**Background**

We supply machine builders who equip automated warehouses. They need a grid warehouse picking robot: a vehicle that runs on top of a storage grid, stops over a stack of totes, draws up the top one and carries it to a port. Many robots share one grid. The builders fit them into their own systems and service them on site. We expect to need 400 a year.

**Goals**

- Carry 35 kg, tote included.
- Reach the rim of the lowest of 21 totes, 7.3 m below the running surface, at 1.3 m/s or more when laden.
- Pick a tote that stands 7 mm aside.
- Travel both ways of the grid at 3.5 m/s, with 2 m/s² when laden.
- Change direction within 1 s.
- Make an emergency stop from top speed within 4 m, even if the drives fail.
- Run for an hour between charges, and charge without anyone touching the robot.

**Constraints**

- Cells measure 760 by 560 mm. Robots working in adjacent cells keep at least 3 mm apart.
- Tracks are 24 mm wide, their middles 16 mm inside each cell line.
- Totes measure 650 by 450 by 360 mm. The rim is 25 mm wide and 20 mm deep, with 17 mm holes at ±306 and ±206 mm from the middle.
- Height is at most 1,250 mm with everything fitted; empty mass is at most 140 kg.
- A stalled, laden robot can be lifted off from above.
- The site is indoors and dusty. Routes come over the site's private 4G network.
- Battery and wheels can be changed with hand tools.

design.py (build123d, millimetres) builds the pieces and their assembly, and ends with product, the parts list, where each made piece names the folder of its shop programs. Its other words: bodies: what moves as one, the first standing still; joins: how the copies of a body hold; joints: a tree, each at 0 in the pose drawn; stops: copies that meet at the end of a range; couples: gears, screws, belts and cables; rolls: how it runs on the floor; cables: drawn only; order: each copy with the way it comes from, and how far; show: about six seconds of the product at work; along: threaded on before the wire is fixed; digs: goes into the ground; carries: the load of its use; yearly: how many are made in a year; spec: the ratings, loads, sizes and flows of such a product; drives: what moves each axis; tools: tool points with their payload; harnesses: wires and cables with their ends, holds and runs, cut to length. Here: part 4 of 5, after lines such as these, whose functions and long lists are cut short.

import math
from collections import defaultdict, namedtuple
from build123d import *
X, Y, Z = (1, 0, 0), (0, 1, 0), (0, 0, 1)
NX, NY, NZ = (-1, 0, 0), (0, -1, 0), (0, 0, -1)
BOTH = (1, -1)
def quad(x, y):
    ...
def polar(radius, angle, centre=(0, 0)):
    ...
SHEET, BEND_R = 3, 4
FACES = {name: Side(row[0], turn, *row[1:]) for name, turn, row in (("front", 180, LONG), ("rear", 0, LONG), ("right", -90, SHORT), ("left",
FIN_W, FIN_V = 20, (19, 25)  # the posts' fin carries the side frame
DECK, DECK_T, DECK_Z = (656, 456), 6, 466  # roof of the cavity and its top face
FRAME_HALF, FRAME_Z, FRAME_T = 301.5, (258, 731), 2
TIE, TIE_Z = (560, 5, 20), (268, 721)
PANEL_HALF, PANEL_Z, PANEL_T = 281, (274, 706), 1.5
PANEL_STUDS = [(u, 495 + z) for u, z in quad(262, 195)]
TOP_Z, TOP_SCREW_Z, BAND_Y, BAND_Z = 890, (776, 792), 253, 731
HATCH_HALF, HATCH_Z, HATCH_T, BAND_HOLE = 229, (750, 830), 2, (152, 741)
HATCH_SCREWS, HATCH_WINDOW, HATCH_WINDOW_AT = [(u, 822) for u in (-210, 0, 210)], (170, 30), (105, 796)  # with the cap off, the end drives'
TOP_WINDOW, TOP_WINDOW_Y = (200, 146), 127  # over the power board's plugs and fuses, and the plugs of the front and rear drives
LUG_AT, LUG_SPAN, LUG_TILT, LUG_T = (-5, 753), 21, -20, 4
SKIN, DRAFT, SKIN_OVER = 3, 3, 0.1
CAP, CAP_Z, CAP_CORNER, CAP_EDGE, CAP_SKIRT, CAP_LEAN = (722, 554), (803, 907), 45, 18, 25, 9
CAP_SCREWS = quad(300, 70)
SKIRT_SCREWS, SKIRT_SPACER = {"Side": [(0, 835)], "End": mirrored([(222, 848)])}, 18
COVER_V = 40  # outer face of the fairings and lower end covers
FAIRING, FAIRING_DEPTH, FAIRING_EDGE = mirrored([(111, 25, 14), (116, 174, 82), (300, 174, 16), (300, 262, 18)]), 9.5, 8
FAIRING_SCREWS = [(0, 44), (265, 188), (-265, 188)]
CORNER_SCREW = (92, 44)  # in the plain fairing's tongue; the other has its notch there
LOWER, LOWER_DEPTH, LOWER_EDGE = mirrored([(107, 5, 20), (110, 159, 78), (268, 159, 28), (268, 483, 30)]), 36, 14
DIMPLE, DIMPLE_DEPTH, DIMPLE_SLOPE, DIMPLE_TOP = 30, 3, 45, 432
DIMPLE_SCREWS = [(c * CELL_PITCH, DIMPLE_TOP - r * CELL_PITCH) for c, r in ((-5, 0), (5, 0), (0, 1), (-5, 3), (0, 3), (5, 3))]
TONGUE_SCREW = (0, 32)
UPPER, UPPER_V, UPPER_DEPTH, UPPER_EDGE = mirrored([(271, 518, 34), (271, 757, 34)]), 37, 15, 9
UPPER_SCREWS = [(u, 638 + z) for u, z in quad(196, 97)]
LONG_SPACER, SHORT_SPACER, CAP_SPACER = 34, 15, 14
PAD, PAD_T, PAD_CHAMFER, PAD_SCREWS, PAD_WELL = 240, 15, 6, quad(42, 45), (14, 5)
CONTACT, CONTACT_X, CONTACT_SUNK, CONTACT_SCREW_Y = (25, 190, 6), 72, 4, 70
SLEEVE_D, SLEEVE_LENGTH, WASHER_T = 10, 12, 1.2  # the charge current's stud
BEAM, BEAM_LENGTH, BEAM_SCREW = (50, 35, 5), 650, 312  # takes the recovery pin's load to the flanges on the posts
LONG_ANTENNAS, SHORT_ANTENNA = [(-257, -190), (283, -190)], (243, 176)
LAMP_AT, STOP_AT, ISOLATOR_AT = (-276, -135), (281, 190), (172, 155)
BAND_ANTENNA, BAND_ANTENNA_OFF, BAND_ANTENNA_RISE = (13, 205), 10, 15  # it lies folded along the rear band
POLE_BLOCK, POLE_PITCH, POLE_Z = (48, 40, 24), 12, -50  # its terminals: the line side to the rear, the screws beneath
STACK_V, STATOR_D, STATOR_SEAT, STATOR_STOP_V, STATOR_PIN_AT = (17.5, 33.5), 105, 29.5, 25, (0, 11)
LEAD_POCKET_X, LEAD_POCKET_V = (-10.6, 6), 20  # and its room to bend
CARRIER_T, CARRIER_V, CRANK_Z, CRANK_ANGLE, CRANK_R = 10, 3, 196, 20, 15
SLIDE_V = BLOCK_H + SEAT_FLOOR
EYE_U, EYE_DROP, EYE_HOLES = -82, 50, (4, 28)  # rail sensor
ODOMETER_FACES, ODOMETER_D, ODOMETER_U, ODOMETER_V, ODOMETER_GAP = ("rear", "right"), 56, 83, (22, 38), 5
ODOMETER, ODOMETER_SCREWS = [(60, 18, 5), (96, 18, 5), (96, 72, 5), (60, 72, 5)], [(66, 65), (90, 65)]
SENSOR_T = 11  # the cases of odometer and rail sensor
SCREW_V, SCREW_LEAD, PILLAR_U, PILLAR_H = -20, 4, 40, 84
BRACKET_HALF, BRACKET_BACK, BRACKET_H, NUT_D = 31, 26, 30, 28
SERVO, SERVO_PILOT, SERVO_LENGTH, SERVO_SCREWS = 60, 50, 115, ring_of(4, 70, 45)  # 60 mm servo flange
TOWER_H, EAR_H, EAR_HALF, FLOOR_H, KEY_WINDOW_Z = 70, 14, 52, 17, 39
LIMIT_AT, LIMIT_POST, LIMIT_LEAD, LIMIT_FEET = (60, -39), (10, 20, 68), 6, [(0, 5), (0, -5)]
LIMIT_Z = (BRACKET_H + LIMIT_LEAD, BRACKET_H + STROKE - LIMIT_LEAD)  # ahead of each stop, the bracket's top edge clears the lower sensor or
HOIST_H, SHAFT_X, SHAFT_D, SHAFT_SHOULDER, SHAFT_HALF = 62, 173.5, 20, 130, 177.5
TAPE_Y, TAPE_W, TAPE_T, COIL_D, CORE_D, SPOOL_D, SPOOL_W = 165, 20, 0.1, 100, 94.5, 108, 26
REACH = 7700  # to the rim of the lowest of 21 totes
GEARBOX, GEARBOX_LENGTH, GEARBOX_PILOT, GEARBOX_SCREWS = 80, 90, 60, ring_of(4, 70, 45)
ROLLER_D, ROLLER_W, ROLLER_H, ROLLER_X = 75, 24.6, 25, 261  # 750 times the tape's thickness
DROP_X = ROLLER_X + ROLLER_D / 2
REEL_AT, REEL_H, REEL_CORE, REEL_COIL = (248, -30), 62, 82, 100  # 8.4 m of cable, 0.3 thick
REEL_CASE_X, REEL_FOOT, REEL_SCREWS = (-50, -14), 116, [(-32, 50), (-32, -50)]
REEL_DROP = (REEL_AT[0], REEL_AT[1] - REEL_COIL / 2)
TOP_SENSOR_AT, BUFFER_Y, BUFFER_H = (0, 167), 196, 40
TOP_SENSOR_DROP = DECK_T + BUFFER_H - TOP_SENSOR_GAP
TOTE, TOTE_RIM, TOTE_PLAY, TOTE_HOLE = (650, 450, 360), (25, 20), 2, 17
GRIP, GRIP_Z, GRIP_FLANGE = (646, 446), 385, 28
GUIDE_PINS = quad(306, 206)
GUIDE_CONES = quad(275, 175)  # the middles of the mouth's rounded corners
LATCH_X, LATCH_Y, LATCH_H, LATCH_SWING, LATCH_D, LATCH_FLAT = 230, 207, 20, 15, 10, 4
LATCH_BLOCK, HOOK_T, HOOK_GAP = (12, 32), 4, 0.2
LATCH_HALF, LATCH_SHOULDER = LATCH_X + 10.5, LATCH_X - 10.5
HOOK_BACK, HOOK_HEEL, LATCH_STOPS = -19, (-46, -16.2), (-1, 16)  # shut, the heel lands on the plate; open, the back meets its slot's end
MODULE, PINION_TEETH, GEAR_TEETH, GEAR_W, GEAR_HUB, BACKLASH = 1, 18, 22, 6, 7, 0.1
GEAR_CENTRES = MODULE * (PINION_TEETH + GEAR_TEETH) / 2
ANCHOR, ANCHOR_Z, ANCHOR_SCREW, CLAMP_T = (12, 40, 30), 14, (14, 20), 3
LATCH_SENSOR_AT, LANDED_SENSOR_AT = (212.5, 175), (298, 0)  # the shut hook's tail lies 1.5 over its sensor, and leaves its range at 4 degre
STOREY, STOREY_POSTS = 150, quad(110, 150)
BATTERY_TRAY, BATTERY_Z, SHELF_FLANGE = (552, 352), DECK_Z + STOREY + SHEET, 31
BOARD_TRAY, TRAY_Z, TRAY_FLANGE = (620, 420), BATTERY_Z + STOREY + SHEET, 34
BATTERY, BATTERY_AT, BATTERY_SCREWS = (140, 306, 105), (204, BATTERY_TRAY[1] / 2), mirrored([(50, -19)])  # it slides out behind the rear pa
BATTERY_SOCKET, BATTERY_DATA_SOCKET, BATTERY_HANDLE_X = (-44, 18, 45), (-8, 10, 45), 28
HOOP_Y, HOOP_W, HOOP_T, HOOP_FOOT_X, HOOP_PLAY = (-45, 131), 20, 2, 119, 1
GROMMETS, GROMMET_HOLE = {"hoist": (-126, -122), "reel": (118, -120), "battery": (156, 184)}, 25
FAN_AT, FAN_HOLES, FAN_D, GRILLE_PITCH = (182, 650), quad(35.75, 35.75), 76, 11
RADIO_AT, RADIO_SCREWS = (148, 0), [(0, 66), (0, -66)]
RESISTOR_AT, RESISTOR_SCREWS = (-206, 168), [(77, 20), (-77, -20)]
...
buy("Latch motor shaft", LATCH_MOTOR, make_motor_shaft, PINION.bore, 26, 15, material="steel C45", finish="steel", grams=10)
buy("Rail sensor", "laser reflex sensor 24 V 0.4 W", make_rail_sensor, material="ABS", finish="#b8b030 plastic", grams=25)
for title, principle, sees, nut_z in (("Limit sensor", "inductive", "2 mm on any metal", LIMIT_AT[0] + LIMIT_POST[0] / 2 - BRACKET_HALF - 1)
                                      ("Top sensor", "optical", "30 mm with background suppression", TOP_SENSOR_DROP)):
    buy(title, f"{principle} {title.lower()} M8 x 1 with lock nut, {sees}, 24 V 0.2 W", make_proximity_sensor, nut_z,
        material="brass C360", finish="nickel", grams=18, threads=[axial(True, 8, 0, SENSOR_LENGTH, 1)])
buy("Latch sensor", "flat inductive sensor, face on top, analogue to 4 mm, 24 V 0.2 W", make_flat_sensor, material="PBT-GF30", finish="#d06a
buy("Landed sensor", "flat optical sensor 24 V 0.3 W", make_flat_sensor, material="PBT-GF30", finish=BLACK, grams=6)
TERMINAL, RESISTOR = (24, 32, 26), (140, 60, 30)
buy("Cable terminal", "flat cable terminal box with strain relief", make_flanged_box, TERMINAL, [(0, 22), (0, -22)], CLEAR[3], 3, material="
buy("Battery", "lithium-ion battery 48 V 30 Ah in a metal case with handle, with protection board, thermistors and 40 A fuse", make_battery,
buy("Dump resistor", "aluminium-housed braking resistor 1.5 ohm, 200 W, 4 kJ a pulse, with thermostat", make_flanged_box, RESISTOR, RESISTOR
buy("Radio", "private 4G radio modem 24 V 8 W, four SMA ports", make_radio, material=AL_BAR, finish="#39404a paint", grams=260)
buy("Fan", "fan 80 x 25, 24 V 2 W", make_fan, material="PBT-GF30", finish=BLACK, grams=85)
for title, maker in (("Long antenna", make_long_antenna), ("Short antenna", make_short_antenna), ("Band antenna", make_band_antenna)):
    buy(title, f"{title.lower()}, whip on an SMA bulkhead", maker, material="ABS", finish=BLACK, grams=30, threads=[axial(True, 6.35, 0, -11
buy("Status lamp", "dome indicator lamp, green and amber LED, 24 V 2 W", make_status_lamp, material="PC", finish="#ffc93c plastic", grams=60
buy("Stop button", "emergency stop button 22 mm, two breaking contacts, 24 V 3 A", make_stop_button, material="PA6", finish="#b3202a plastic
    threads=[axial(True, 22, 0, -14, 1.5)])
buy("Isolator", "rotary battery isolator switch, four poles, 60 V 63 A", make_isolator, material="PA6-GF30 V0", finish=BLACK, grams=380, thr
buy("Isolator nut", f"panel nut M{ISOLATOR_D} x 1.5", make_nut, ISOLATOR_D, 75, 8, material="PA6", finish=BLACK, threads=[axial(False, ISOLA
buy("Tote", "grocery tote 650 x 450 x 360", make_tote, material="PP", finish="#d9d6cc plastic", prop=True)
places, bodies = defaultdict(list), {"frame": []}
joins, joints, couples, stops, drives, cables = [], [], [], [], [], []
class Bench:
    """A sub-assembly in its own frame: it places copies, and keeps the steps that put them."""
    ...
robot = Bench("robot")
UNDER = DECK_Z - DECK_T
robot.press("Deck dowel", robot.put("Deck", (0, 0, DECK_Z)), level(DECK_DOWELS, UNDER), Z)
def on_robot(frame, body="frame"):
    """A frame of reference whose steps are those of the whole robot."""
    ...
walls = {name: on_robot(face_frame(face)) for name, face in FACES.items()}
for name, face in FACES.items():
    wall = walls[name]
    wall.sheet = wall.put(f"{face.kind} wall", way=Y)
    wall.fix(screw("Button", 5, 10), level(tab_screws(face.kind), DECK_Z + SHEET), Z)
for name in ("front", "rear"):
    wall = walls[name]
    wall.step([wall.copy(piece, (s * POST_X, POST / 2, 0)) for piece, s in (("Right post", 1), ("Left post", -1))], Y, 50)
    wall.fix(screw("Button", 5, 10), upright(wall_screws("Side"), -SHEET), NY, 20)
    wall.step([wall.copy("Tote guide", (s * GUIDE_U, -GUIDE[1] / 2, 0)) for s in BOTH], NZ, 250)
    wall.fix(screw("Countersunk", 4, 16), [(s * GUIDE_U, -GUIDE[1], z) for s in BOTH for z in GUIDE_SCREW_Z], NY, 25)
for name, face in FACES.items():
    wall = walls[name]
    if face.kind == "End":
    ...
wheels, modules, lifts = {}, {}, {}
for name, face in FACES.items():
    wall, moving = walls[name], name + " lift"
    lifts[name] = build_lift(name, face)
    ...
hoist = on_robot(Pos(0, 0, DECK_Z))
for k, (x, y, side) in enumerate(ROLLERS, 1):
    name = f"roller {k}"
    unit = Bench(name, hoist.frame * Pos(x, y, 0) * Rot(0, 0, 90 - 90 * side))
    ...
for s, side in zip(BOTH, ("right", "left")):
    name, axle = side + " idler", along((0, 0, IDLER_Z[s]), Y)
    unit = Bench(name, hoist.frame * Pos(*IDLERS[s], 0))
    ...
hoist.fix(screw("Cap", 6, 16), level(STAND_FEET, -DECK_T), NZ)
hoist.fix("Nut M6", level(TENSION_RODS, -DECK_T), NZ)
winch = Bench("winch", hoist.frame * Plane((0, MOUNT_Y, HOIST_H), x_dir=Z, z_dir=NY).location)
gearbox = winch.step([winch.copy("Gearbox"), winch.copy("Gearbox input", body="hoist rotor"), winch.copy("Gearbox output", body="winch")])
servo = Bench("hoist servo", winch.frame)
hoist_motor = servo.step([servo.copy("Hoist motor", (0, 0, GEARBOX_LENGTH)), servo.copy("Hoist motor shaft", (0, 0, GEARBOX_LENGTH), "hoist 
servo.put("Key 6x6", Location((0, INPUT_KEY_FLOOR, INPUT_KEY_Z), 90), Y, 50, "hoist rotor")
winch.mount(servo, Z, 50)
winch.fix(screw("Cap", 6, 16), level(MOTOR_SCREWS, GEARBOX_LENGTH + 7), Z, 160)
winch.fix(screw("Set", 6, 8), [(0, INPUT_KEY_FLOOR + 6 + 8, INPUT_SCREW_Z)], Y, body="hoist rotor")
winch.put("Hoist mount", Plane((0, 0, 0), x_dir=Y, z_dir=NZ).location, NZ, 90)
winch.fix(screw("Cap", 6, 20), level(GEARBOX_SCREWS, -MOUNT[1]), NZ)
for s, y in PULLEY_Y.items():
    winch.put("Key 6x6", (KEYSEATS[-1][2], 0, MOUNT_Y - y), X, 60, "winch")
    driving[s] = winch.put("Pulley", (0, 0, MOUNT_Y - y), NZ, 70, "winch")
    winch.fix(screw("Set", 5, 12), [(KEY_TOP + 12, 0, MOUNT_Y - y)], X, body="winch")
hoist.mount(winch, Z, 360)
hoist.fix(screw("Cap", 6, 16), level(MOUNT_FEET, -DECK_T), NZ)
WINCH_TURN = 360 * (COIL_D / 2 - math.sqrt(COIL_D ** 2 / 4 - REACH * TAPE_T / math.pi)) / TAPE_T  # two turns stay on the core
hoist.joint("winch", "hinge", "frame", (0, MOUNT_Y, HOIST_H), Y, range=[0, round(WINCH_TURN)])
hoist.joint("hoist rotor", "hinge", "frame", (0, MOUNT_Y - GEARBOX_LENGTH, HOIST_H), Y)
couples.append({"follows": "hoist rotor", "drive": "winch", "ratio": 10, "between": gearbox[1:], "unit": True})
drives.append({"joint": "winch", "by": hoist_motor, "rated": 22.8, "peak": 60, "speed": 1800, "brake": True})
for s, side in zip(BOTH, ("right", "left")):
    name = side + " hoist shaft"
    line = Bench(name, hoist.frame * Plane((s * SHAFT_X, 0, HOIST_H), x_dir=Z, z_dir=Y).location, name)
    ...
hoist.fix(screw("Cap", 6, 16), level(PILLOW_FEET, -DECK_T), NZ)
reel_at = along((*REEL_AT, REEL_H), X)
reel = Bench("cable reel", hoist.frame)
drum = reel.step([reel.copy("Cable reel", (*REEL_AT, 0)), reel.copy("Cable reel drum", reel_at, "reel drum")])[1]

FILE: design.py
joins.append([reel.put("Flat cable", reel_at, body="reel drum", in_place="wound"), drum, "linked"])
reel.joint("reel drum", "hinge", "frame", (*REEL_AT, REEL_H), X)
hoist.mount(reel, Z, 360)
hoist.fix(screw("Button", 4, 8), level(shifted(REEL_SCREWS, REEL_AT), 3), Z, 15)
hoist.fix("Buffer", level(quad(LATCH_X, BUFFER_Y), -DECK_T), NZ)
hoist.put("Top sensor", (*TOP_SENSOR_AT, -TOP_SENSOR_DROP), Z, 60)


def fit_board(bench, piece, board, at, z):
    points = shifted(board.holes, at)
    bench.fix(spacer(3, BOARD_SPACER), level(points, z), Z, 15)
    name = bench.put(piece, (*at, z + BOARD_SPACER), Z, 60)
    bench.fix(screw("Button", 3, 6), level(points, z + BOARD_SPACER + BOARD_T), Z, 15)
    return name


fit_board(hoist, "Hoist drive", HOIST_DRIVE, HOIST_DRIVE_AT, 0)

# Gripper
gripper = Bench("gripper", Pos(0, 0, GRIP_Z), "hoist")
gripper.put("Gripper plate")
gripper.step([gripper.copy("Guide pin", (*p, 0)) for p in GUIDE_PINS], NZ)
gripper.fix(screw("Button", 6, 12), level(GUIDE_PINS, SHEET), Z)
gripper.joint("hoist", "cord", "frame", (0, 0, DECK_Z + ROLLER_H - GRIP_Z), NZ, range=[0, REACH])  # it hangs on four tapes, and this is their middle
couples.append({"follows": "hoist", "drive": "right hoist shaft", "ratio": round(REACH / WINCH_TURN, 4), "drum": "Lifting tape-1"})  # the mean: the coil shrinks by 5%
latches = {}

for side, turn in (("rear", 0), ("front", 180)):
    name, pinion_body = side + " latch", side + " latch pinion"
    half = Bench("gripper", gripper.frame * Rot(0, 0, turn), "hoist")
    half.steps = gripper.steps
    latch = Bench(name, half.frame * Pos(0, LATCH_Y, LATCH_H), "hoist")
    support = latch.put("Latch motor block")
    joins.append([latch.put("Latch bush", along((0, 0, 0), X), X), support, "press"])
    at = Plane((-LATCH_BLOCK[0] / 2, -GEAR_CENTRES, 0), x_dir=Z, z_dir=NX).location
    motor = latch.step([latch.copy("Latch motor", at), latch.copy("Latch motor shaft", at * Rot(0, 0, -90), pinion_body)], NX)
    latch.fix(screw("Countersunk", 3, 16), [(LATCH_BLOCK[0] / 2, -GEAR_CENTRES, z) for z in GEARMOTOR_SCREW_Z], X)
    pinion = latch.put("Latch pinion", Plane((GEAR_X, -GEAR_CENTRES, 0), x_dir=Z, z_dir=X).location, X, body=pinion_body)
    latch.put("Latch shaft", way=X, travel=260, body=name)
    gear = latch.put("Latch gear", Plane((GEAR_X, 0, 0), x_dir=Z, z_dir=X).location, X, 250, name)
    for y, tip, body in ((-GEAR_CENTRES, PINION.bore / 2 - 0.5, pinion_body), (0, LATCH_FLAT, name)):
        latch.fix(screw("Set", 3, 5), [(GEAR_X + GEAR_W + GEAR_HUB / 2, y, tip + 5)], Z, body=body)
    for s in BOTH:
        out = (s, 0, 0)
        hook = latch.put("Hook", (s * HOOK_X[1], 0, 0), out, body=name)
        pillow = Bench(f"{name} block {'AB'[s < 0]}", latch.frame * Pos(s * LATCH_X, 0, 0), "hoist")
        support = pillow.put("Latch block")
        joins.append([pillow.put("Latch bush", along((0, 0, 0), X), X), support, "press"])
        latch.mount(pillow, out, 30)
        latch.put("Hook", (s * HOOK_X[0], 0, 0), out, body=name)
        latch.fix("Hook washer", [(s * LATCH_HALF, 0, 0)], out, body=name)
        latch.fix(screw("Button", 4, 8), [(s * (LATCH_HALF + 1), 0, 0)], out, body=name)
    half.sensors = half.step([half.copy("Latch sensor", (*LATCH_SENSOR_AT, SHEET)), half.copy("Landed sensor", (*LANDED_SENSOR_AT, SHEET))])
    half.fix(screw("Button", 3, 10), level([LATCH_SENSOR_AT, LANDED_SENSOR_AT], SHEET + 7), Z)
    half.mount(latch)
    half.fix(screw("Button", 4, 10), level(LATCH_SCREWS, 0), NZ)
    half.motor = motor[0]
    latches[side] = half
    latch.joint(name, "hinge", "hoist", axis=NX, range=list(LATCH_STOPS), after={"tote": TOTE_PLAY})
    stops.extend({"joint": name, "at": angle, "between": [hook, "Gripper plate-1"]} for angle in LATCH_STOPS)
    latch.joint(pinion_body, "hinge", "hoist", (0, -GEAR_CENTRES, 0), NX)
    couples.append({"follows": pinion_body, "drive": name, "ratio": -GEAR_TEETH / PINION_TEETH, "between": [pinion, gear]})
    drives.append({"joint": name, "by": motor, "rated": 1.1, "peak": 2.2, "speed": 145})
gripper.put("Cable terminal", (*REEL_DROP, SHEET))
gripper.fix(screw("Button", 3, 6), level(TERMINAL_SCREWS, SHEET + 3), Z)
fit_board(gripper, "Gripper board", GRIPPER_BOARD, (0, 0), SHEET)
for k, (x, y) in enumerate(ADJUSTERS, 1):
    adjuster = Bench(f"adjuster {k}", gripper.frame * Location((x, y, ANCHOR_Z), 0 if x > 0 else 180), "hoist")
    adjuster.put("Tape anchor")
    adjuster.put("Adjuster rod", (0, 0, 13), NZ)
    adjuster.put("Nut M6", (0, 0, SHEET - ANCHOR_Z), NZ)
    adjuster.put("Tape clamp", (ANCHOR[0] / 2, 0, 0), X)
    adjuster.fix(screw("Cap", 4, 12), [(ANCHOR[0] / 2 + CLAMP_T, *p) for p in ANCHOR_SCREWS], X)
    gripper.mount(adjuster)
gripper.fix("Nut M6", level(ADJUSTERS, 0), NZ)
gripper.step([gripper.copy("Guide cone", (*p, 0)) for p in GUIDE_CONES], NZ)  # after the nuts, which they cover from below
gripper.fix(screw("Button", 6, 16), level(GUIDE_CONES, SHEET), Z)

# Battery and electronics
lower_posts = robot.step([robot.copy(spacer(8, STOREY), along((*p, DECK_Z + STOREY), NZ)) for p in STOREY_POSTS], Z, 360)
robot.fix(screw("Cap", 8, 20), level(STOREY_POSTS, UNDER), NZ)
robot.mount(gripper, NZ, 450)
shelf = Bench("battery tray", Pos(0, 0, BATTERY_Z))
shelf.put("Battery tray")
shelf.clinch(6, "Battery tray-1", upright(shifted(BATTERY_SCREWS, (BATTERY_AT[0], 0)), BATTERY_AT[1] - SHEET), NY)
shelf.fix("Grommet", level([GROMMETS["hoist"], GROMMETS["reel"]], 0), Z)
shelf.step([shelf.copy("Battery hoop", (0, y, 0)) for y in HOOP_Y])
shelf.fix(screw("Button", 4, 6), [(HOOP_FOOT_X, y, HOOP_T) for y in HOOP_Y], Z)
shelf.fix(screw("Button", 4, 6), [(HOOP_EAR[0] + HOOP_T, y, HOOP_EAR[1]) for y in HOOP_Y], X)
robot.mount(shelf, Z, 240)
upper_posts = robot.step([robot.copy(spacer(8, STOREY), along((*p, BATTERY_Z + STOREY), NZ)) for p in STOREY_POSTS], Z)
tray = Bench("electronics tray", Pos(0, 0, TRAY_Z))
tray.clinch(4, tray.put("Electronics tray"), level(TRAY_NUTS, -SHEET), NZ)
tray.fix("Grommet", level(GROMMETS.values(), 0), Z)
for name, face in FACES.items():
    edge = Bench(tray.name, face_frame(face))
    edge.steps = tray.steps
    walls[name].drive = fit_board(edge, "Face drive", FACE_DRIVE, (0, FACE_DRIVE_V), TRAY_Z)
fit_board(tray, "Power board", POWER_BOARD, (0, 0), 0)
fit_board(tray, "Controller", CONTROLLER, CONTROLLER_AT, 0)
for piece, at, points, foot in (("Radio", RADIO_AT, RADIO_SCREWS, 2), ("Dump resistor", RESISTOR_AT, RESISTOR_SCREWS, 3)):
    tray.put(piece, (*at, 0))
    tray.fix(screw("Button", 4, 8), level(shifted(points, at), foot), Z)
robot.mount(tray, Z, 100)
robot.fix("Nut M8", level(STOREY_POSTS, TRAY_Z), Z)

# End plates and top deck. The deck is wired upside down on the bench, and only plugged, through its windows, when it is on
for name in ("right", "left"):
    wall = walls[name]
    end = Bench(name + " end plate", wall.frame)
    plate = end.put("End plate")
    end.clinch(4, plate, upright(UPPER_SCREWS, -SHEET), NY)
    end.clinch(4, plate, upright(FAN_SCREWS, 0), Y)
    wall.fan = end.put("Fan", along((FAN_AT[0], -SHEET, FAN_AT[1]), NY), NY)
    end.fix(screw("Cap", 4, 35), upright(FAN_SCREWS, -SHEET - 25), NY)
    wall.mount(end, path=[[0, 0, 14], [70 * c for c in wall.way(Y)]])
    wall.fix(screw("Button", 5, 10), upright(END_PLATE_SCREWS, 0), Y)
top = Bench("top deck", Pos(0, 0, TOP_Z))
top.clinch(4, top.put("Top deck"), level([*CAP_SCREWS, *PAD_SCREWS], -SHEET), NZ)
top.put("Recovery beam", Location((0, 0, -SHEET), 90), NZ, 180)
top.fix(screw("Button", 5, 10), [(s * BEAM_SCREW, 0, 0) for s in BOTH], Z)
top.put("Recovery pin")
top.fix("Nut M16", [(0, 0, -SHEET - BEAM[2])], NZ)
for s in BOTH:
    out, at = (0, s, 0), Vector(s * LUG_AT[0], s * BAND_Y, LUG_AT[1] - TOP_Z)
    top.put("Strap lug", Plane(at, x_dir=(s, 0, math.tan(math.radians(LUG_TILT))), z_dir=out).location, out)
    top.fix(screw("Button", 6, 16), [tuple(at + Vector(out) * LUG_T)], out)
    top.fix("Nut M6", [tuple(at - Vector(out) * SHEET)], (0, -s, 0), 20)
top.fix("Long antenna", level(LONG_ANTENNAS, 0), Z)
top.step([top.copy(piece, (*at, 0)) for piece, at in (("Short antenna", SHORT_ANTENNA), ("Status lamp", LAMP_AT), ("Stop button", STOP_AT))], Z, 50)
top.fix("Antenna nut", level([*LONG_ANTENNAS, SHORT_ANTENNA], -SHEET), NZ)
BAND_ANTENNA_AT = Vector(BAND_HOLE[0], BAND_Y, BAND_HOLE[1] - TOP_Z)
top.put("Band antenna", Plane(BAND_ANTENNA_AT, x_dir=(-1, 0, math.tan(math.radians(BAND_ANTENNA_RISE))), z_dir=Y).location, Y)
top.fix("Antenna nut", [tuple(BAND_ANTENNA_AT - (0, SHEET, 0))], NY)
top.fix("Panel nut", level([LAMP_AT, STOP_AT], -SHEET), NZ, 50)
top.put("Isolator", (*ISOLATOR_AT, 0), Z, 60)
top.fix("Isolator nut", [(*ISOLATOR_AT, -SHEET)], NZ, 60)
top.fix(spacer(4, CAP_SPACER), level([*CAP_SCREWS, *PAD_SCREWS], 0), Z)
robot.mount(top, Z, 170)
for name in ("right", "left"):
    walls[name].fix(screw("Button", 5, 10), upright(TOP_SCREWS, 0), Y)
    walls[name].put("End hatch", way=Y)
    walls[name].fix(screw("Button", 3, 6), upright(HATCH_SCREWS, HATCH_T), Y)
# The charge pad gets its leads on the bench too, and goes on last: it is the lid over the fuses
pad = Bench("charge pad", top.frame * Pos(0, 0, CAP_SPACER))
pad.put("Charge plate")
pad.step([pad.copy("Charge contact", (s * CONTACT_X, 0, PAD_T - CONTACT_SUNK)) for s in BOTH])
CONTACT_TOP, SLEEVE_END = PAD_T - CONTACT_SUNK + CONTACT[2], PAD_T - CONTACT_SUNK - SLEEVE_LENGTH
pad.fix(screw("Countersunk", 5, 25), level(CONTACT_SCREWS, CONTACT_TOP), Z)
pad.fix("Pad washer", level(CONTACT_SCREWS, 0), NZ)
pad.fix("Nut M5", level(CONTACT_SCREWS, -WASHER_T), NZ)
# The current's way is metal on metal: strip, sleeve, nut, lug, spring washer, nut. The lug's thickness is left out
pad.fix("Contact screw", level(CONTACT_STUDS, CONTACT_TOP), Z)
pad.fix("Contact sleeve", level(CONTACT_STUDS, PAD_T - CONTACT_SUNK), NZ)
contact_nuts, LUG_Z = pad.fix("Nut M5", level(CONTACT_STUDS, SLEEVE_END), NZ), SLEEVE_END - 4.7
pad.fix("Contact washer", level(CONTACT_STUDS, LUG_Z), NZ)
pad.fix("Nut M5", level(CONTACT_STUDS, LUG_Z - WASHER_T), NZ)
robot.mount(pad, Z, 130)
robot.fix(screw("Button", 4, 16), level(PAD_SCREWS, TOP_Z + CAP_SPACER + PAD_T - PAD_WELL[1]), Z)
for name, face in FACES.items():
    walls[name].fix(spacer(3, SKIRT_SPACER), upright(SKIRT_SCREWS[face.kind], band_v(face)), Y)
pack = on_robot(Pos(*BATTERY_AT, BATTERY_Z))
pack.put("Battery", way=Y, travel=420)
pack.fix(screw("Cap", 6, 12), upright(BATTERY_SCREWS, SHEET), Y, 110)


# Cap, panels and covers
def cover_place(v):
    return Plane((0, v, 0), x_dir=NX, z_dir=Y).location


robot.put("Cap", (0, 0, CAP_Z[0]), Z, 320)
robot.fix(screw("Button", 4, 10), level(CAP_SCREWS, CAP_Z[1] + SKIN_OVER), Z)
for name, face in FACES.items():
    wall, slide = walls[name], on_robot(modules[name].frame, name + " lift")
    wall.fix(screw("Button", 3, 10), [(u, cap_v(face, z - BUTTON_HEADS[3][0] / 2) + 2 * SKIN_OVER, z) for u, z in SKIRT_SCREWS[face.kind]], Y)
    if face.kind == "Side":
        side = Bench(name + " panel", wall.frame * Pos(0, FIN_V[1], 0))
        panel = side.put("Side panel", (0, FRAME_T, 0))
        studs = side.step([side.copy("Panel stud", along(p, NY)) for p in upright(PANEL_STUDS, FRAME_T + PANEL_T)], Y)
        joins.extend([stud, panel, "press"] for stud in studs)
        side.put("Side frame", way=NY)
        side.fix("Nut M4", upright(PANEL_STUDS, 0), NY)
        side.step([side.copy("Tie bar", (0, 0, z)) for z in TIE_Z], NY)
        side.fix(screw("Button", 4, 6), upright(TIE_SCREWS, FRAME_T), Y)
        wall.mount(side, Y)
        wall.fix(screw("Button", 4, 8), upright(FRAME_SCREWS, FIN_V[1] + FRAME_T), Y)
        points = FAIRING_SCREWS + [CORNER_SCREW] * (name not in ODOMETER_FACES)
        slide.fix(spacer(4, LONG_SPACER), upright(points, CARRIER_V), Y)
        slide.put("Notched fairing" if name in ODOMETER_FACES else "Side fairing", cover_place(COVER_V - FAIRING_DEPTH), Y)
        slide.fix(screw("Button", 4, 10), upright(points, COVER_V), Y)
    else:
        slide.fix(spacer(4, LONG_SPACER), upright([TONGUE_SCREW], CARRIER_V), Y)
        slide.fix(spacer(4, SHORT_SPACER), upright(DIMPLE_SCREWS, SLIDE_V), Y)
        slide.put("Notched end cover" if name in ODOMETER_FACES else "Lower end cover", cover_place(COVER_V - LOWER_DEPTH), Y, 50)
        slide.fix(screw("Button", 4, 10), [*upright([TONGUE_SCREW], COVER_V + SKIN_OVER), *upright(DIMPLE_SCREWS, COVER_V - DIMPLE_DEPTH)], Y)
        wall.fix(spacer(4, LONG_SPACER), upright(UPPER_SCREWS, 0), Y)
        wall.put("Upper end cover", cover_place(UPPER_V - UPPER_DEPTH), Y)
        wall.fix(screw("Button", 4, 10), upright(UPPER_SCREWS, UPPER_V + SKIN_OVER), Y)

# The tote hangs on the hooks; when it lands, the gripper sinks onto its rim and the hooks come free
robot.put("Tote", (0, 0, GRIP_Z - TOTE_PLAY), NZ, 400, "tote")  # with the latches open
robot.joint("tote", "slide", "hoist", (0, 0, GRIP_Z), range=[0, TOTE_PLAY], holds_by="load")  # only its play on the hooks: with the latches open it stays behind
stops.extend([{"joint": "tote", "at": 0, "between": ["Tote-1", "Hook-1"]}, {"joint": "tote", "at": TOTE_PLAY, "between": ["Tote-1", "Gripper plate-1"]}])

for x, y in quad(1, TAPE_Y):
    roller = (x * ROLLER_X, DECK_Z + ROLLER_H, -x * (ROLLER_D / 2 + 1))
    leaves, meets = tangent((x * SHAFT_X, DECK_Z + HOIST_H, -COIL_D / 2 - 1), roller)
    run = [meets[0] - leaves[0], 0, meets[1] - leaves[1]]
    crowns = [(polar(ROLLER_D / 2 + 1, angle, roller), polar(1, angle + 90)) for angle in (90, 135) if x < 0]
    cables.append({"d": 2, "finish": "stainless steel", "through": [
        ["frame", [leaves[0], y, leaves[1]], run], ["frame", [meets[0], y, meets[1]], run], *(["frame", [at[0], y, at[1]], [way[0], 0, way[1]]] for at, way in crowns),
        ["frame", [x * (DROP_X + 1), y, roller[1]], NZ], ["hoist", [x * (DROP_X + 1), y, GRIP_Z + ANCHOR_Z + ANCHOR[2]], NZ]]})
cables.append({"d": 2, "finish": "#c98a2b plastic", "through": [
    ["frame", [REEL_DROP[0], REEL_DROP[1] - 1, DECK_Z + REEL_H], NZ], ["hoist", [REEL_DROP[0], REEL_DROP[1] - 1, GRIP_Z + SHEET + TERMINAL[2]], NZ]]})

# ---------------------------------------------------------------- wiring
# Rails. BUS, 48 V: battery (30 Ah, 40 A fuse) > isolator > 35 A fuse > DC contactors K1 and K2 > five 20 A fuses > the bridges of four face drives and the hoist drive.
#   17 A running; a start at peak torque ramps to 52 A in 1.3 s (33 A rms). K5 precharges the bus, which has no standing load.
# SAFE, 48 V, 1.1 A: 2 A fuse > force-guided relays K3 and K4 > on each drive the gates' 12 V, the spring brake's coil and the wheels' brake relays.
# 24 V, 3 A (2 A used): converter ahead of the contactors > 3 A fuse > stop circuit, controller, radio and lamp; by a 1.5 A fuse on the controller, reel and flat cable,
#   the gripper board; by a 1.5 A fuse (STANDBY) the drives' sensors and fans, and their 5 V encoders and 3.3 V logic whenever SAFE is off.
# The top contacts charge at 25 A through two further poles of the isolator, a 30 A fuse and an ideal diode: switched off, neither pack nor charger reaches a board.
#   The pack's data lead ends at an isolated CAN port on the controller (J4).
# Face drive: J2, J3 hub motors and their encoders; J4 lift motor and brake; J5 its encoder; J6 limit sensors; J7 rail sensor; J8 fan; J9 odometer.
# Hoist drive: J2 motor and brake; J5 encoder; J6 top sensor; a service supply on J1 raises a dead robot's gripper.
# All thirteen servo encoders are absolute, have a filtered 5 V, and send angle and winding temperature over a twisted RS-485 pair that is screened from the phases.
# Gripper board: J2, J3 latch motors and encoders; J4 to J7 latch and landed sensors.
# Stop, category 1: one contact of the button (power board J9) holds the timer of K1 and K3, the other that of K2 and K4; the controller reads both,
#   and proves each relay open before a start. The button, the dump resistor's thermostat or a controller reset starts both timers. On the controller's word,
#   or when its heartbeat is missed, the drives ramp down: the wheels at 2.5 m/s2 (1.6 s and 3.2 m from 4 m/s), the hoist at 4 m/s2 (0.4 s, 30 N m, the tapes stay taut),
#   and the brakes close at rest. After 2.1 s the timers drop BUS and SAFE with no program's help: the spring brakes close, the gates go dead,
#   and each wheel is shorted through 1.5 ohm a phase. If the pack is lost, what the motors give back in braking feeds bus and converter to the end of the ramp.
#   The robot parks and hoists with both sets of wheels down: each set then stands across the other's way in its tracks, held there by the lifts' brakes.
# A comparator on the power board puts the dump resistor on the bus above 57 V: 38 A through a 40 A fuse, 2.2 kW, against 2.0 kW from four wheels at peak torque.
FEED_PINS = ["+48V", "+48V", "CANH", "CANL", "GND", "GND", "SAFE", "STANDBY"]
CONTROL_PINS = ["+24V", "GND", "CANH", "CANL", "RUN1", "RUN2", "PRECHARGE", "STOP1", "STOP2", "DROPPED", "MID_SENSE", "BUS_SENSE", "DUMP_SENSE", "CHARGE_SENSE"]
LIFT_PINS = ["BRAKE_FEED", "BRAKE", None, "L_U", "L_V", "L_W"]
HOIST_PINS = ["H_U", "BRAKE_FEED", "H_V", "BRAKE", "H_W", "H_U", None, "H_V", None, "H_W"]
LIMIT_PINS = ["STANDBY", "GND", "DOWN", "STANDBY", "GND", "UP"]
FAN_PINS = ["STANDBY", "GND"]
RAIL_PINS, TOP_PINS, ODOMETER_PINS = [*FAN_PINS, "RAIL"], [*FAN_PINS, "TOP"], [*FAN_PINS, "ODO_A", "ODO_B"]
DUMP_PINS = ["DUMP", "+24V", "DUMP_FEED", "DUMP", "COOL", "DUMP_FEED"]
STOP_PINS, LAMP_PINS = ["COOL", "STOP1", "COOL", "STOP2"], ["+24V", "GREEN", "AMBER"]
RADIO_PINS, REEL_PINS, BATTERY_PINS = ["+24V", "GND", "TX", "RX"], ["+24V", "GND", "CANH", "CANL"], ["PACK_MINUS", "PACK_CANH", "PACK_CANL"]
GRIPPER_RAIL = "+24V_GRIPPER"
OUTLETS = {name: (f"J{k}", "+48V_" + name.upper()) for k, name in enumerate((*FACES, "hoist"), 2)}


def encoder_pins(channel):
    return ["+5V_" + channel[0], "GND", channel + "DATA_A", channel + "DATA_B", "GND"]


def wheel_pins(channel):
    """The data pair lies at the far end from the phases; the drain of the encoder's own screen is on pin 3, the outer screen's on pin 5."""
    supply, ground, data_a, data_b, drain = encoder_pins(channel)
    return [data_a, supply, drain, None, drain, data_b, ground, *(channel + phase for phase in "UVW")]


def latch_pins(channel):
    return [channel + "M1", channel + "M2", "+3V3", "GND", channel + "ENC_A", channel + "ENC_B"]


def lead(bench, copy, at, out, by="lead", row=None):
    return {"on": copy, "by": by, "at": bench.point(*at), "out": bench.way(out), **({"row": bench.way(row)} if row else {})}


def wheel_plug(wall, face, u, out, **words):
    """The plug pair at which a wheel parts from the robot: it is strapped to the battery tray's flange."""
    at = (u, tray_edge(BATTERY_TRAY, face) + PLUG_LIE, BATTERY_Z - SHELF_FLANGE + SHEET)
    return {**lead(wall, "Battery tray-1", at, out, "Micro-Fit 2x5", X), "keyed": "a sleeve with the wheel's name", **words}


def socket(board, ref, **words):
    return {"board": board, "ref": ref, "keyed": f"sleeve labelled {board} {ref}", **words}


def tie(bench, copy, at, way):
    return {"tie": copy, "at": bench.point(*at), "along": bench.way(way)}


def level_tie(bench, copy, place, z):
    return tie(bench, copy, (*place[:2], z), (*polar(1, place[2]), 0))


def upright_tie(bench, copy, place, v, side=1):
    du, dz = polar(1, place[2])
    return tie(bench, copy, (side * place[0], v, place[1]), (side * du, 0, dz))


def wires(nets, size, colours, amps, first="a", skip=0):
    """Single wires, pin to pin."""
    return [[net, f"{first}.{pin}", f"b.{pin + skip}", f"{size} {colour}", amps] for pin, (net, colour) in enumerate(zip(nets, colours.split()), 1)]


def cable(kind, d, nets, heavy=(), mm2=0, amps=0.3, first="a", skip=0, build=""):
    """A jacketed cable, pin to pin; the cores on the heavy pins have a section of their own, and carry the amps."""
    colours = iter("brown blue black white grey yellow green red violet pink orange turquoise white-green brown-green".split())
    cores = [[net, str(pin), str(pin + skip), next(colours) + f" {mm2} mm2" * (pin in heavy), amps if pin in heavy or not heavy else 0.3] for pin, net in enumerate(nets, 1) if net]
    return [{"kind": f"{len(cores)}x{kind} cable{build}", "d": d, "from": first, "to": "b", "cores": cores}]


def sensor_cable(nets, **pins):
    return cable("0.14 robot", 3, nets, **pins)


def encoder_cable(channel):
    return cable("0.08 screened twisted-pair", 3.8, encoder_pins(channel))


def feed(name, amps):
    return cable("0.25 twisted-pair", 7.8, [OUTLETS[name][1] + ">" + net if net == "+48V" else net for net in FEED_PINS], (1, 2, 5, 6), 1.3, amps)


def harness(name, after, ends, runs, conductors):
    """Each run lists ends by name, ties, and points that lead it; its free lengths are taken in turn from the cut list."""
    holds, laid, lengths = {}, [], iter(CUT_LIST[name])
    for run in runs:
        via = []
        for k, item in enumerate(run, 1):
            if isinstance(item, dict):
                key = next((key for key, hold in holds.items() if hold == item), f"t{len(holds) + 1}")
                holds[key], item = item, key
            via += [item, next(lengths)] if isinstance(item, str) and k < len(run) else [item]
        laid.append(via)
    harnesses.append({"name": name, "after": after, "ends": ends, "holds": holds, "runs": laid, "cables" if isinstance(conductors[0], dict) else "wires": conductors})


def link(name, after, first, way, last, conductors):
    harness(name, after, {"a": first, "b": last}, [["a", *way, "b"]], conductors)


CUT_LIST = {"hoist motor": [185], "hoist encoder": [140], "top sensor": [100, 48, 95], "hoist feed": [240, 220], "reel": [235, 165, 125, 80],
            "gripper feed": [143, 110], "control": [190], "radio": [150], "battery data": [235, 175, 135], "dump resistor": [145],
            "front feed": [120], "rear feed": [111], "right feed": [215], "left feed": [195], "battery": [85, 155], "isolator": [120], "charge": [160],
            "charge inlet": [125], "charge pad": [125, 225], "stop button": [120, 90, 85, 215], "lamp": [170, 130, 130, 245],
            "antenna 1": [110, 130, 130, 120, 120], "antenna 2": [215], "antenna 3": [195], "antenna 4": [95, 275]}
for name, face in FACES.items():
    wheel_lead, wheel_riser, sensor_lead = [119, 50 if face.kind == "Side" else 60, 195, 91, 165], [163, 140], [205, 85, 180, 160, 140]
    for what, lengths in (("wheel A", wheel_lead), ("wheel B", wheel_lead), ("wheel A riser", wheel_riser), ("wheel B riser", wheel_riser),
                          ("rail sensor", [182 - face.wheel_z, *sensor_lead]), ("odometer", [172 - face.wheel_z, *sensor_lead]),
                          ("lift motor", [80, 140]), ("lift encoder", [80, 145]),
                          ("limits", [120, 160, 125, 95]), ("fan", [63, 170]),
                          ("latch motor", [85, 150]), ("latch sensor", [122, 145]), ("landed sensor", [135, 142])):
        CUT_LIST[f"{name} {what}"] = lengths
LIE, PLUG_LIE = 2.8, 5.5  # the middle of a tied lead, and of a plug, above its sheet
TRAY_IN, TOP_ON = "@electronics tray", "@top deck"
harnesses = []
for name, face in FACES.items():
    wall, module, edge = walls[name], modules[name], tray_edge(BOARD_TRAY, face) + 3.5

    def halfway(u):
        return {**upright_tie(wall, "Battery tray-1", (u, BATTERY_Z + FLANGE_TIE_Z, 90), tray_edge(BATTERY_TRAY, face) + LIE), "after": "@battery tray"}

    def over_edge(u, ref, rise=58):
        x, y = FACE_DRIVE.sockets[ref]
        return [{**upright_tie(wall, "Electronics tray-1", (u, TRAY_Z + FLANGE_TIE_Z, 90), edge), "after": TRAY_IN},
                wall.point((u + x) / 2, (edge + FACE_DRIVE_V + y) / 2, TRAY_Z + rise)]

    def up_the_face(s, start=LOOP_START, end=LOOP_END, upper=WALL_TIE):
        """From the carrier to the battery tray; a bow inside the carrier's window takes up the lift."""
        return [upright_tie(module, module.plate, start, CARRIER_V + LIE, s), wall.point(s * (start[0] - 30 - 0.6 * face.raised), 11, 270 + face.raised / 3),
                upright_tie(wall, wall.sheet, end, LIE, s), upright_tie(wall, wall.sheet, upper, LIE, s), wall.point(s * upper[0], 2, 480), wall.point(s * upper[0], -22, 515),
                halfway(s * upper[0])]

    for s, channel, ref in zip(BOTH, ("A_", "B_"), ("J2", "J3")):
        wheel = wheels[name, s]
        through_axle = [wheel.point(x, 0, v) for x, v in ((-5.4, 11.4), (8.5, 5.7), (60, 5.7))]
        hybrid = cable("0.08 screened hybrid robot", 5, wheel_pins(channel), (8, 9, 10), 0.5, 4.5, build=" with data and 5 V as twisted pairs in an inner screen")
        link(wheel.name, "@" + module.name, lead(wheel, wheel.stator, (LEAD_POCKET_X[0] - 0.4, 0, STATOR_STOP_V), NZ),
             [*through_axle, upright_tie(module, module.plate, wheel_tie(face), CARRIER_V + LIE, s), *up_the_face(s)[:-1]],
             wheel_plug(wall, face, s * WALL_TIE[0], NZ, fitted_in_place=True, after=TRAY_IN), hybrid)
        link(wheel.name + " riser", TRAY_IN, wheel_plug(wall, face, s * WALL_TIE[0], Z, mates=wheel.name + ".b"),
             over_edge(s * WALL_TIE[0], ref), socket(wall.drive, ref), hybrid)
    sensors = [("rail sensor", -1, module.eye, (EYE_U, face.wheel_z - EYE_DROP + 32), "J7", RAIL_PINS)]
    if name in ODOMETER_FACES:
        sensors.append(("odometer", 1, module.odometer, (ODOMETER_U, tread_z(face) + ODOMETER[2][1]), "J9", ODOMETER_PINS))
    for what, s, sensor, (u, z), ref, pins in sensors:
        link(f"{name} {what}", "@" + module.name, lead(module, sensor, (u, CARRIER_V + SENSOR_T / 2, z), Z),
             [*up_the_face(s, *map(beside, (LOOP_START, LOOP_END, WALL_TIE))), *over_edge(-s * TRAY_TIE_U[1], ref, 50)], socket(wall.drive, ref, after=TRAY_IN), sensor_cable(pins))
    lift, gland = lifts[name], PILLAR_H + TOWER_H + SERVO_LENGTH - 45
    for s, what, ref, cores in ((1, "motor", "J4", cable("0.25", 6, LIFT_PINS, (4, 5, 6), 0.75, 6)), (-1, "encoder", "J5", encoder_cable("L_"))):
        link(f"{name} lift {what}", TRAY_IN, lead(lift, lift.motor, (s * SERVO / 2, 0, gland), (s, 0, 0)), over_edge(s * TRAY_TIE_U[3], ref), socket(wall.drive, ref), cores)
    ends = {key: lead(wall, sensor, (BRACKET_HALF + 1 + SENSOR_LENGTH, LIMIT_AT[1], DECK_Z + z), X) for key, sensor, z in zip(("down", "up"), wall.limits, LIMIT_Z)}
    u = TRAY_TIE_U[4]
    harness(name + " limits", TRAY_IN, {**ends, "b": socket(wall.drive, "J6")},
            [["down", wall.point(100, LIMIT_AT[1] - 8, 538), halfway(u), *over_edge(u, "J6", 48), "b"], ["up", halfway(u)]],
            [*sensor_cable(LIMIT_PINS[:3], first="down"), *sensor_cable(LIMIT_PINS[3:], first="up", skip=3)])
    if face.kind == "End":
        link(name + " fan", wall.fan, lead(wall, wall.fan, (TRAY_TIE_U[-1], edge, FAN_AT[1] + 40), Z), over_edge(TRAY_TIE_U[-1], "J8", 50), socket(wall.drive, "J8"),
             cable("0.14", 2.8, FAN_PINS))
    (x0, y0), (u, v) = POWER_BOARD.sockets[OUTLETS[name][0]], FACE_DRIVE.sockets["J1"]
    x1, y1 = on_deck(face, u, v + FACE_DRIVE_V)
    link(name + " feed", TRAY_IN, socket("Power board-1", OUTLETS[name][0]), [[(x0 + x1) / 2, (y0 + y1) / 2 - 18 * (name == "right"), TRAY_Z + 68]], socket(wall.drive, "J1"), feed(name, 4.5))

# Hoist
for what, y, ref, bow, cores in (
        ("motor", -60, "J2", (-95, 5, 88), cable("0.25", 9, HOIST_PINS, (1, 3, 5, 6, 8, 10), 1.3, 9)),
        ("encoder", -165, "J5", (-78, -125, 62), encoder_cable("H_"))):
    link("hoist " + what, "Hoist drive-1", lead(hoist, hoist_motor[0], (-GEARBOX / 2, y, HOIST_H), NX), [hoist.point(*bow)], socket("Hoist drive-1", ref), cores)
link("top sensor", "Hoist drive-1", lead(hoist, "Top sensor-1", (*TOP_SENSOR_AT, SENSOR_LENGTH - TOP_SENSOR_DROP), Z),
     [hoist.point(-24, 172, 42), *(level_tie(hoist, "Deck-1", place, 1.8) for place in DECK_TIES), hoist.point(-62, 66, 22), hoist.point(-70, 60, 42)], socket("Hoist drive-1", "J6"),
     sensor_cable(TOP_PINS))


def post_tie(grommet, post, off, z):
    """A tie on a storey post, on the side toward the grommet."""
    at = Vector(GROMMETS[grommet])
    foot = Vector(min(STOREY_POSTS, key=lambda p: math.dist(p, GROMMETS[grommet])))
    return tie(robot, post, (*tuple(foot + (at - foot).normalized() * off)[:2], z), NZ)


def through_trays(grommet, post, off):
    x, y = GROMMETS[grommet]
    return [[x, y, TRAY_Z + 25], [x, y, TRAY_Z - 10], post_tie(grommet, post, off, BATTERY_Z + STOREY / 2), [x, y, BATTERY_Z + 5], [x, y, BATTERY_Z - 15]]


link("hoist feed", TRAY_IN, socket("Power board-1", OUTLETS["hoist"][0]), [[-94, -92, TRAY_Z + 68], *through_trays("hoist", upper_posts[2], 12)], socket("Hoist drive-1", "J1"), feed("hoist", 8))
link("reel", TRAY_IN, socket("Controller-1", "J3"),
     [[156, -152, TRAY_Z + 62], *through_trays("reel", upper_posts[3], 10), post_tie("reel", lower_posts[3], 10, DECK_Z + 80), level_tie(hoist, "Deck-1", REEL_TIE, LIE)],
     lead(hoist, "Cable reel-1", (REEL_AT[0] + REEL_CASE_X[0], REEL_AT[1], 14), NX), cable("0.25 twisted-pair", 4.4, [GRIPPER_RAIL, *REEL_PINS[1:]], amps=1))

# Gripper
for side, (motor, latch, landed) in zip(latches, (("J2", "J4", "J6"), ("J3", "J5", "J7"))):
    half, channel = latches[side], side[0].upper() + "_"
    ties = [level_tie(half, "Gripper plate-1", place, SHEET + 2) for place in GRIP_TIES]
    for what, first, way, ref, cores in (
            ("latch motor", lead(half, half.motor, (-LATCH_BLOCK[0] / 2 - GEARMOTOR_LENGTH, LATCH_Y - GEAR_CENTRES, LATCH_H), NX), [ties[0], half.point(-45, 48, 38)], motor,
             cable("0.14", 4, latch_pins(channel))),
            ("latch sensor", lead(half, half.sensors[0], (LATCH_SENSOR_AT[0] - 12, LATCH_SENSOR_AT[1], SHEET + 3.5), NX), [ties[1], half.point(45, 42, 38)], latch,
             sensor_cable(["+24V", "GND", channel + "LATCH"])),
            ("landed sensor", lead(half, half.sensors[1], (LANDED_SENSOR_AT[0] - 12, 0, SHEET + 3.5), NX), [ties[2], half.point(58, 12, 38)], landed,
             sensor_cable(["+24V", "GND", channel + "LANDED"]))):
        link(f"{side} {what}", "Gripper board-1", first, way, socket("Gripper board-1", ref), cores)
link("gripper feed", "Gripper board-1", lead(gripper, "Cable terminal-1", (REEL_DROP[0] - TERMINAL[0] / 2, REEL_DROP[1], 14), NX),
     [level_tie(gripper, "Gripper plate-1", GRIP_TIES[3], SHEET + 2.2), gripper.point(52, -21, 48)], socket("Gripper board-1", "J1"), cable("0.25 twisted-pair", 4.4, REEL_PINS, amps=1))

# Electronics tray
link("control", TRAY_IN, socket("Power board-1", "J7"), [tray.point(125, -94, 55)], socket("Controller-1", "J1"), cable("0.25 twisted-pair", 7.8, CONTROL_PINS, (1, 2), 0.34, 1.5))
link("radio", TRAY_IN, socket("Controller-1", "J2"), [tray.point(192, -72, 55)], lead(tray, "Radio-1", (*shifted([RADIO_SOCKET[:2]], RADIO_AT)[0], RADIO_SOCKET[2]), Z, "JST XH 4", X),
     cable("0.25 twisted-pair", 4.4, RADIO_PINS))
link("dump resistor", TRAY_IN, lead(tray, "Dump resistor-1", (RESISTOR_AT[0] + 50, RESISTOR_AT[1] - RESISTOR[1] / 2, 16), NY), [tray.point(-112, 76, 66)], socket("Power board-1", "J10"),
     [[net, f"a.{pin}", f"b.{pin}", *(("AWG14 silicone white", 19) if net.startswith("DUMP") else ("AWG16 silicone blue", 0.1))] for pin, net in enumerate(DUMP_PINS, 1)])
link("battery data", TRAY_IN, {**lead(pack, "Battery-1", BATTERY_DATA_SOCKET, Z, "JST PH 3", X), "after": "Battery-1"},
     [tray.point(160, 184, -14), tray.point(157, 178, 10), *(level_tie(tray, "Electronics tray-1", place, LIE) for place in TRAY_TIES), tray.point(225, -107, 20), tray.point(262, -117, 42)],
     socket("Controller-1", "J4"), cable("0.14 twisted-pair", 3.5, BATTERY_PINS))


# Top deck
def poles(pair, side):
    """Two of the isolator's terminals: pair -1 is the battery's and 1 the charger's; side 1 is the line and -1 the load."""
    at = (ISOLATOR_AT[0] + pair * POLE_PITCH, ISOLATOR_AT[1] + side * POLE_BLOCK[1] / 2, POLE_Z)
    return {**lead(top, "Isolator-1", at, (0, side, 0), "ferrule", NX), "pitch": POLE_PITCH}


def inlet_plug(out, **words):
    """The plug pair at which the charge pad parts from the deck: it is strapped under the rear window's edge."""
    return {**lead(top, "Top deck-1", (TOP_WINDOW[0] / 2, INLET_TIE[1], -SHEET - PLUG_LIE), out, "XT60", Y), "keyed": "a sleeve labelled charge pad", **words}


def under_top(ties, lie):
    return [level_tie(top, "Top deck-1", place, -SHEET - lie) for place in ties]


def heavy_pair(*nets):
    return wires(nets, HEAVY, "black red", 25)


HEAVY, ON_BENCH = "AWG12 silicone", "Isolator nut-1"
band_ties = [upright_tie(robot, "Top deck-1", place, BAND_Y - SHEET - lie) for place, lie in zip(BAND_TIES, (4.6, 1.6))]
link("battery", ON_BENCH, poles(-1, 1), [band_ties[0], robot.point(BAND_TIES[0][0], 226, 728)], {**lead(pack, "Battery-1", BATTERY_SOCKET, Z, "XT90", NX), "after": "Battery-1"},
     heavy_pair("PACK_MINUS", "PACK"))
link("isolator", ON_BENCH, poles(-1, -1), [], socket("Power board-1", "J1", after=TOP_ON), heavy_pair("GND", "BAT"))
link("charge", ON_BENCH, poles(1, -1), [top.point(145, 72, -45)], socket("Power board-1", "J8", after=TOP_ON), heavy_pair("GND", "CHARGE"))
link("charge inlet", ON_BENCH, poles(1, 1), [top.point(138, 194, -20), top.point(168, 216, -36)], inlet_plug(X, mates="charge pad.b"), heavy_pair("PAD_MINUS", "PAD"))
studs = {key: lead(pad, contact_nuts[k], (*CONTACT_STUDS[k], LUG_Z), Y, "ring M5", NZ) for key, k in (("minus", 1), ("plus", 0))}
harness("charge pad", contact_nuts[0], {**studs, "b": inlet_plug(NX, mates="charge inlet.b", after="@charge pad")},
        [["b", top.point(*bow, -12), key] for key, bow in (("plus", (56, 150)), ("minus", (-35, 160)))],
        [*wires(["PAD_MINUS"], HEAVY, "black", 25, "minus"), *wires(["PAD"], HEAVY, "red", 25, "plus", 1)])
link("stop button", ON_BENCH, lead(top, "Stop button-1", (*STOP_AT, -38), NZ, "ferrule", X), [*under_top(STOP_TIES, LIE), top.point(14, 170, -35)],
     socket("Power board-1", "J9", after=TOP_ON), cable("0.34", 4.6, STOP_PINS))
link("lamp", ON_BENCH, lead(top, "Status lamp-1", (*LAMP_AT, -20), NZ), under_top(LAMP_TIES, 2.2), socket("Controller-1", "J5", after=TOP_ON), cable("0.25", 3.8, LAMP_PINS))
stems = [*(lead(top, antenna, (*at, SMA_STEM[0][1]), NZ) for antenna, at in zip(("Long antenna-1", "Long antenna-2", "Short antenna-1"), (*LONG_ANTENNAS, SHORT_ANTENNA))),
         lead(top, "Band antenna-1", tuple(BAND_ANTENNA_AT + (0, SMA_STEM[0][1], 0)), NY)]
ways = (under_top(AERIAL_TIES, 1.6), [], [top.point(225, 100, -45)], [band_ties[1], top.point(122, 150, -22), top.point(136, 62, -25)])
for k, (stem, way, port) in enumerate(zip(stems, ways, shifted(RADIO_PORTS, RADIO_AT)), 1):
    link(f"antenna {k}", ON_BENCH, stem, way, {**lead(tray, "Radio-1", (*port, RADIO[2] + 6), Z, "SMA"), "after": TOP_ON}, [{"kind": "coax", "d": 2.5, "from": "a", "to": "b"}])

if __name__ == "__main__":
    shapes = {name: maker(*sizes) for name, (maker, *sizes) in makers.items()}
    assembly = Compound(children=[
        *[at * shapes["Cap"] for at in places["Cap"]],  # Cap
        *[at * shapes["Side fairing"] for at in places["Side fairing"]],  # Side fairing
        *[at * shapes["Lower end cover"] for at in places["Lower end cover"]],  # Lower end cover
        *[at * shapes["Upper end cover"] for at in places["Upper end cover"]],  # Upper end cover
        *[at * shapes["Notched fairing"] for at in places["Notched fairing"]],  # Notched fairing
        *[at * shapes["Notched end cover"] for at in places["Notched end cover"]],  # Notched end cover
        *[at * shapes["Side panel"] for at in places["Side panel"]],  # Side panel
        *[at * shapes["Side frame"] for at in places["Side frame"]],  # Side frame
        *[at * shapes["Tie bar"] for at in places["Tie bar"]],  # Tie bar
        *[at * shapes["Right post"] for at in places["Right post"]],  # Right post
        *[at * shapes["Left post"] for at in places["Left post"]],  # Left post
        *[at * shapes["Side wall"] for at in places["Side wall"]],  # Side wall
        *[at * shapes["End wall"] for at in places["End wall"]],  # End wall
        *[at * shapes["Deck"] for at in places["Deck"]],  # Deck
        *[at * shapes["End plate"] for at in places["End plate"]],  # End plate
        *[at * shapes["Top deck"] for at in places["Top deck"]],  # Top deck
        *[at * shapes["Strap lug"] for at in places["Strap lug"]],  # Strap lug
        *[at * shapes["End hatch"] for at in places["End hatch"]],  # End hatch
        *[at * shapes["Tote guide"] for at in places["Tote guide"]],  # Tote guide
        *[at * shapes["End guide"] for at in places["End guide"]],  # End guide
        *[at * shapes["Recovery beam"] for at in places["Recovery beam"]],  # Recovery beam
        *[at * shapes["Recovery pin"] for at in places["Recovery pin"]],  # Recovery pin
        *[at * shapes["Charge plate"] for at in places["Charge plate"]],  # Charge plate
        *[at * shapes["Charge contact"] for at in places["Charge contact"]],  # Charge contact
        *[at * shapes["Hub"] for at in places["Hub"]],  # Hub
        *[at * shapes["Hub cover"] for at in places["Hub cover"]],  # Hub cover
        *[at * shapes["Tyre"] for at in places["Tyre"]],  # Tyre
        *[at * shapes["Centre plug"] for at in places["Centre plug"]],  # Centre plug
        *[at * shapes["Axle"] for at in places["Axle"]],  # Axle
        *[at * shapes["Side carrier"] for at in places["Side carrier"]],  # Side carrier
        *[at * shapes["End carrier"] for at in places["End carrier"]],  # End carrier
        *[at * shapes["Nut bracket"] for at in places["Nut bracket"]],  # Nut bracket
        *[at * shapes["Nut trunnion"] for at in places["Nut trunnion"]],  # Nut trunnion
        *[at * shapes["Lift pillar"] for at in places["Lift pillar"]],  # Lift pillar
        *[at * shapes["Lift housing"] for at in places["Lift housing"]],  # Lift housing
        *[at * shapes["Bearing retainer"] for at in places["Bearing retainer"]],  # Bearing retainer
        *[at * shapes["Sensor post"] for at in places["Sensor post"]],  # Sensor post
        *[at * shapes["Hoist shaft"] for at in places["Hoist shaft"]],  # Hoist shaft
        *[at * shapes["Bearing block"] for at in places["Bearing block"]],  # Bearing block
        *[at * shapes["Hoist mount"] for at in places["Hoist mount"]],  # Hoist mount
        *[at * shapes["Tape spool"] for at in places["Tape spool"]],  # Tape spool
        *[at * shapes["Belt idler"] for at in places["Belt idler"]],  # Belt idler
        *[at * shapes["Guide roller"] for at in places["Guide roller"]],  # Guide roller
        *[at * shapes["Roller post"] for at in places["Roller post"]],  # Roller post
        *[at * shapes["Gripper plate"] for at in places["Gripper plate"]],  # Gripper plate
        *[at * shapes["Guide pin"] for at in places["Guide pin"]],  # Guide pin
        *[at * shapes["Guide cone"] for at in places["Guide cone"]],  # Guide cone
        *[at * shapes["Latch block"] for at in places["Latch block"]],  # Latch block
        *[at * shapes["Latch motor block"] for at in places["Latch motor block"]],  # Latch motor block
        *[at * shapes["Latch shaft"] for at in places["Latch shaft"]],  # Latch shaft
        *[at * shapes["Hook"] for at in places["Hook"]],  # Hook
        *[at * shapes["Latch pinion"] for at in places["Latch pinion"]],  # Latch pinion
        *[at * shapes["Latch gear"] for at in places["Latch gear"]],  # Latch gear
        *[at * shapes["Tape anchor"] for at in places["Tape anchor"]],  # Tape anchor
        *[at * shapes["Tape clamp"] for at in places["Tape clamp"]],  # Tape clamp
        *[at * shapes["Battery tray"] for at in places["Battery tray"]],  # Battery tray
        *[at * shapes["Battery hoop"] for at in places["Battery hoop"]],  # Battery hoop
        *[at * shapes["Electronics tray"] for at in places["Electronics tray"]],  # Electronics tray
        *[at * shapes["Floating block"] for at in places["Floating block"]],  # Floating block
        *[at * shapes["Idler slide"] for at in places["Idler slide"]],  # Idler slide
        *[at * shapes["Idler stand"] for at in places["Idler stand"]],  # Idler stand
        *[at * shapes["Face drive"] for at in places["Face drive"]],  # Face drive
        *[at * shapes["Hoist drive"] for at in places["Hoist drive"]],  # Hoist drive
        *[at * shapes["Power board"] for at in places["Power board"]],  # Power board
        *[at * shapes["Controller"] for at in places["Controller"]],  # Controller
        *[at * shapes["Gripper board"] for at in places["Gripper board"]],  # Gripper board
        *[at * shapes["Wheel bearing inner ring"] for at in places["Wheel bearing inner ring"]],  # Wheel bearing inner ring
        *[at * shapes["Wheel bearing outer ring"] for at in places["Wheel bearing outer ring"]],  # Wheel bearing outer ring
        *[at * shapes["Cover bearing inner ring"] for at in places["Cover bearing inner ring"]],  # Cover bearing inner ring
        *[at * shapes["Cover bearing outer ring"] for at in places["Cover bearing outer ring"]],  # Cover bearing outer ring
        *[at * shapes["Hoist bearing inner ring"] for at in places["Hoist bearing inner ring"]],  # Hoist bearing inner ring
        *[at * shapes["Hoist bearing outer ring"] for at in places["Hoist bearing outer ring"]],  # Hoist bearing outer ring
        *[at * shapes["Lift bearing inner ring"] for at in places["Lift bearing inner ring"]],  # Lift bearing inner ring
        *[at * shapes["Lift bearing outer ring"] for at in places["Lift bearing outer ring"]],  # Lift bearing outer ring
        *[at * shapes["Nut M4"] for at in places["Nut M4"]],  # Nut M4
        *[at * shapes["Nut M5"] for at in places["Nut M5"]],  # Nut M5
        *[at * shapes["Nut M6"] for at in places["Nut M6"]],  # Nut M6
        *[at * shapes["Nut M8"] for at in places["Nut M8"]],  # Nut M8
        *[at * shapes["Nut M16"] for at in places["Nut M16"]],  # Nut M16
        *[at * shapes["Lock nut"] for at in places["Lock nut"]],  # Lock nut
        *[at * shapes["Panel nut"] for at in places["Panel nut"]],  # Panel nut
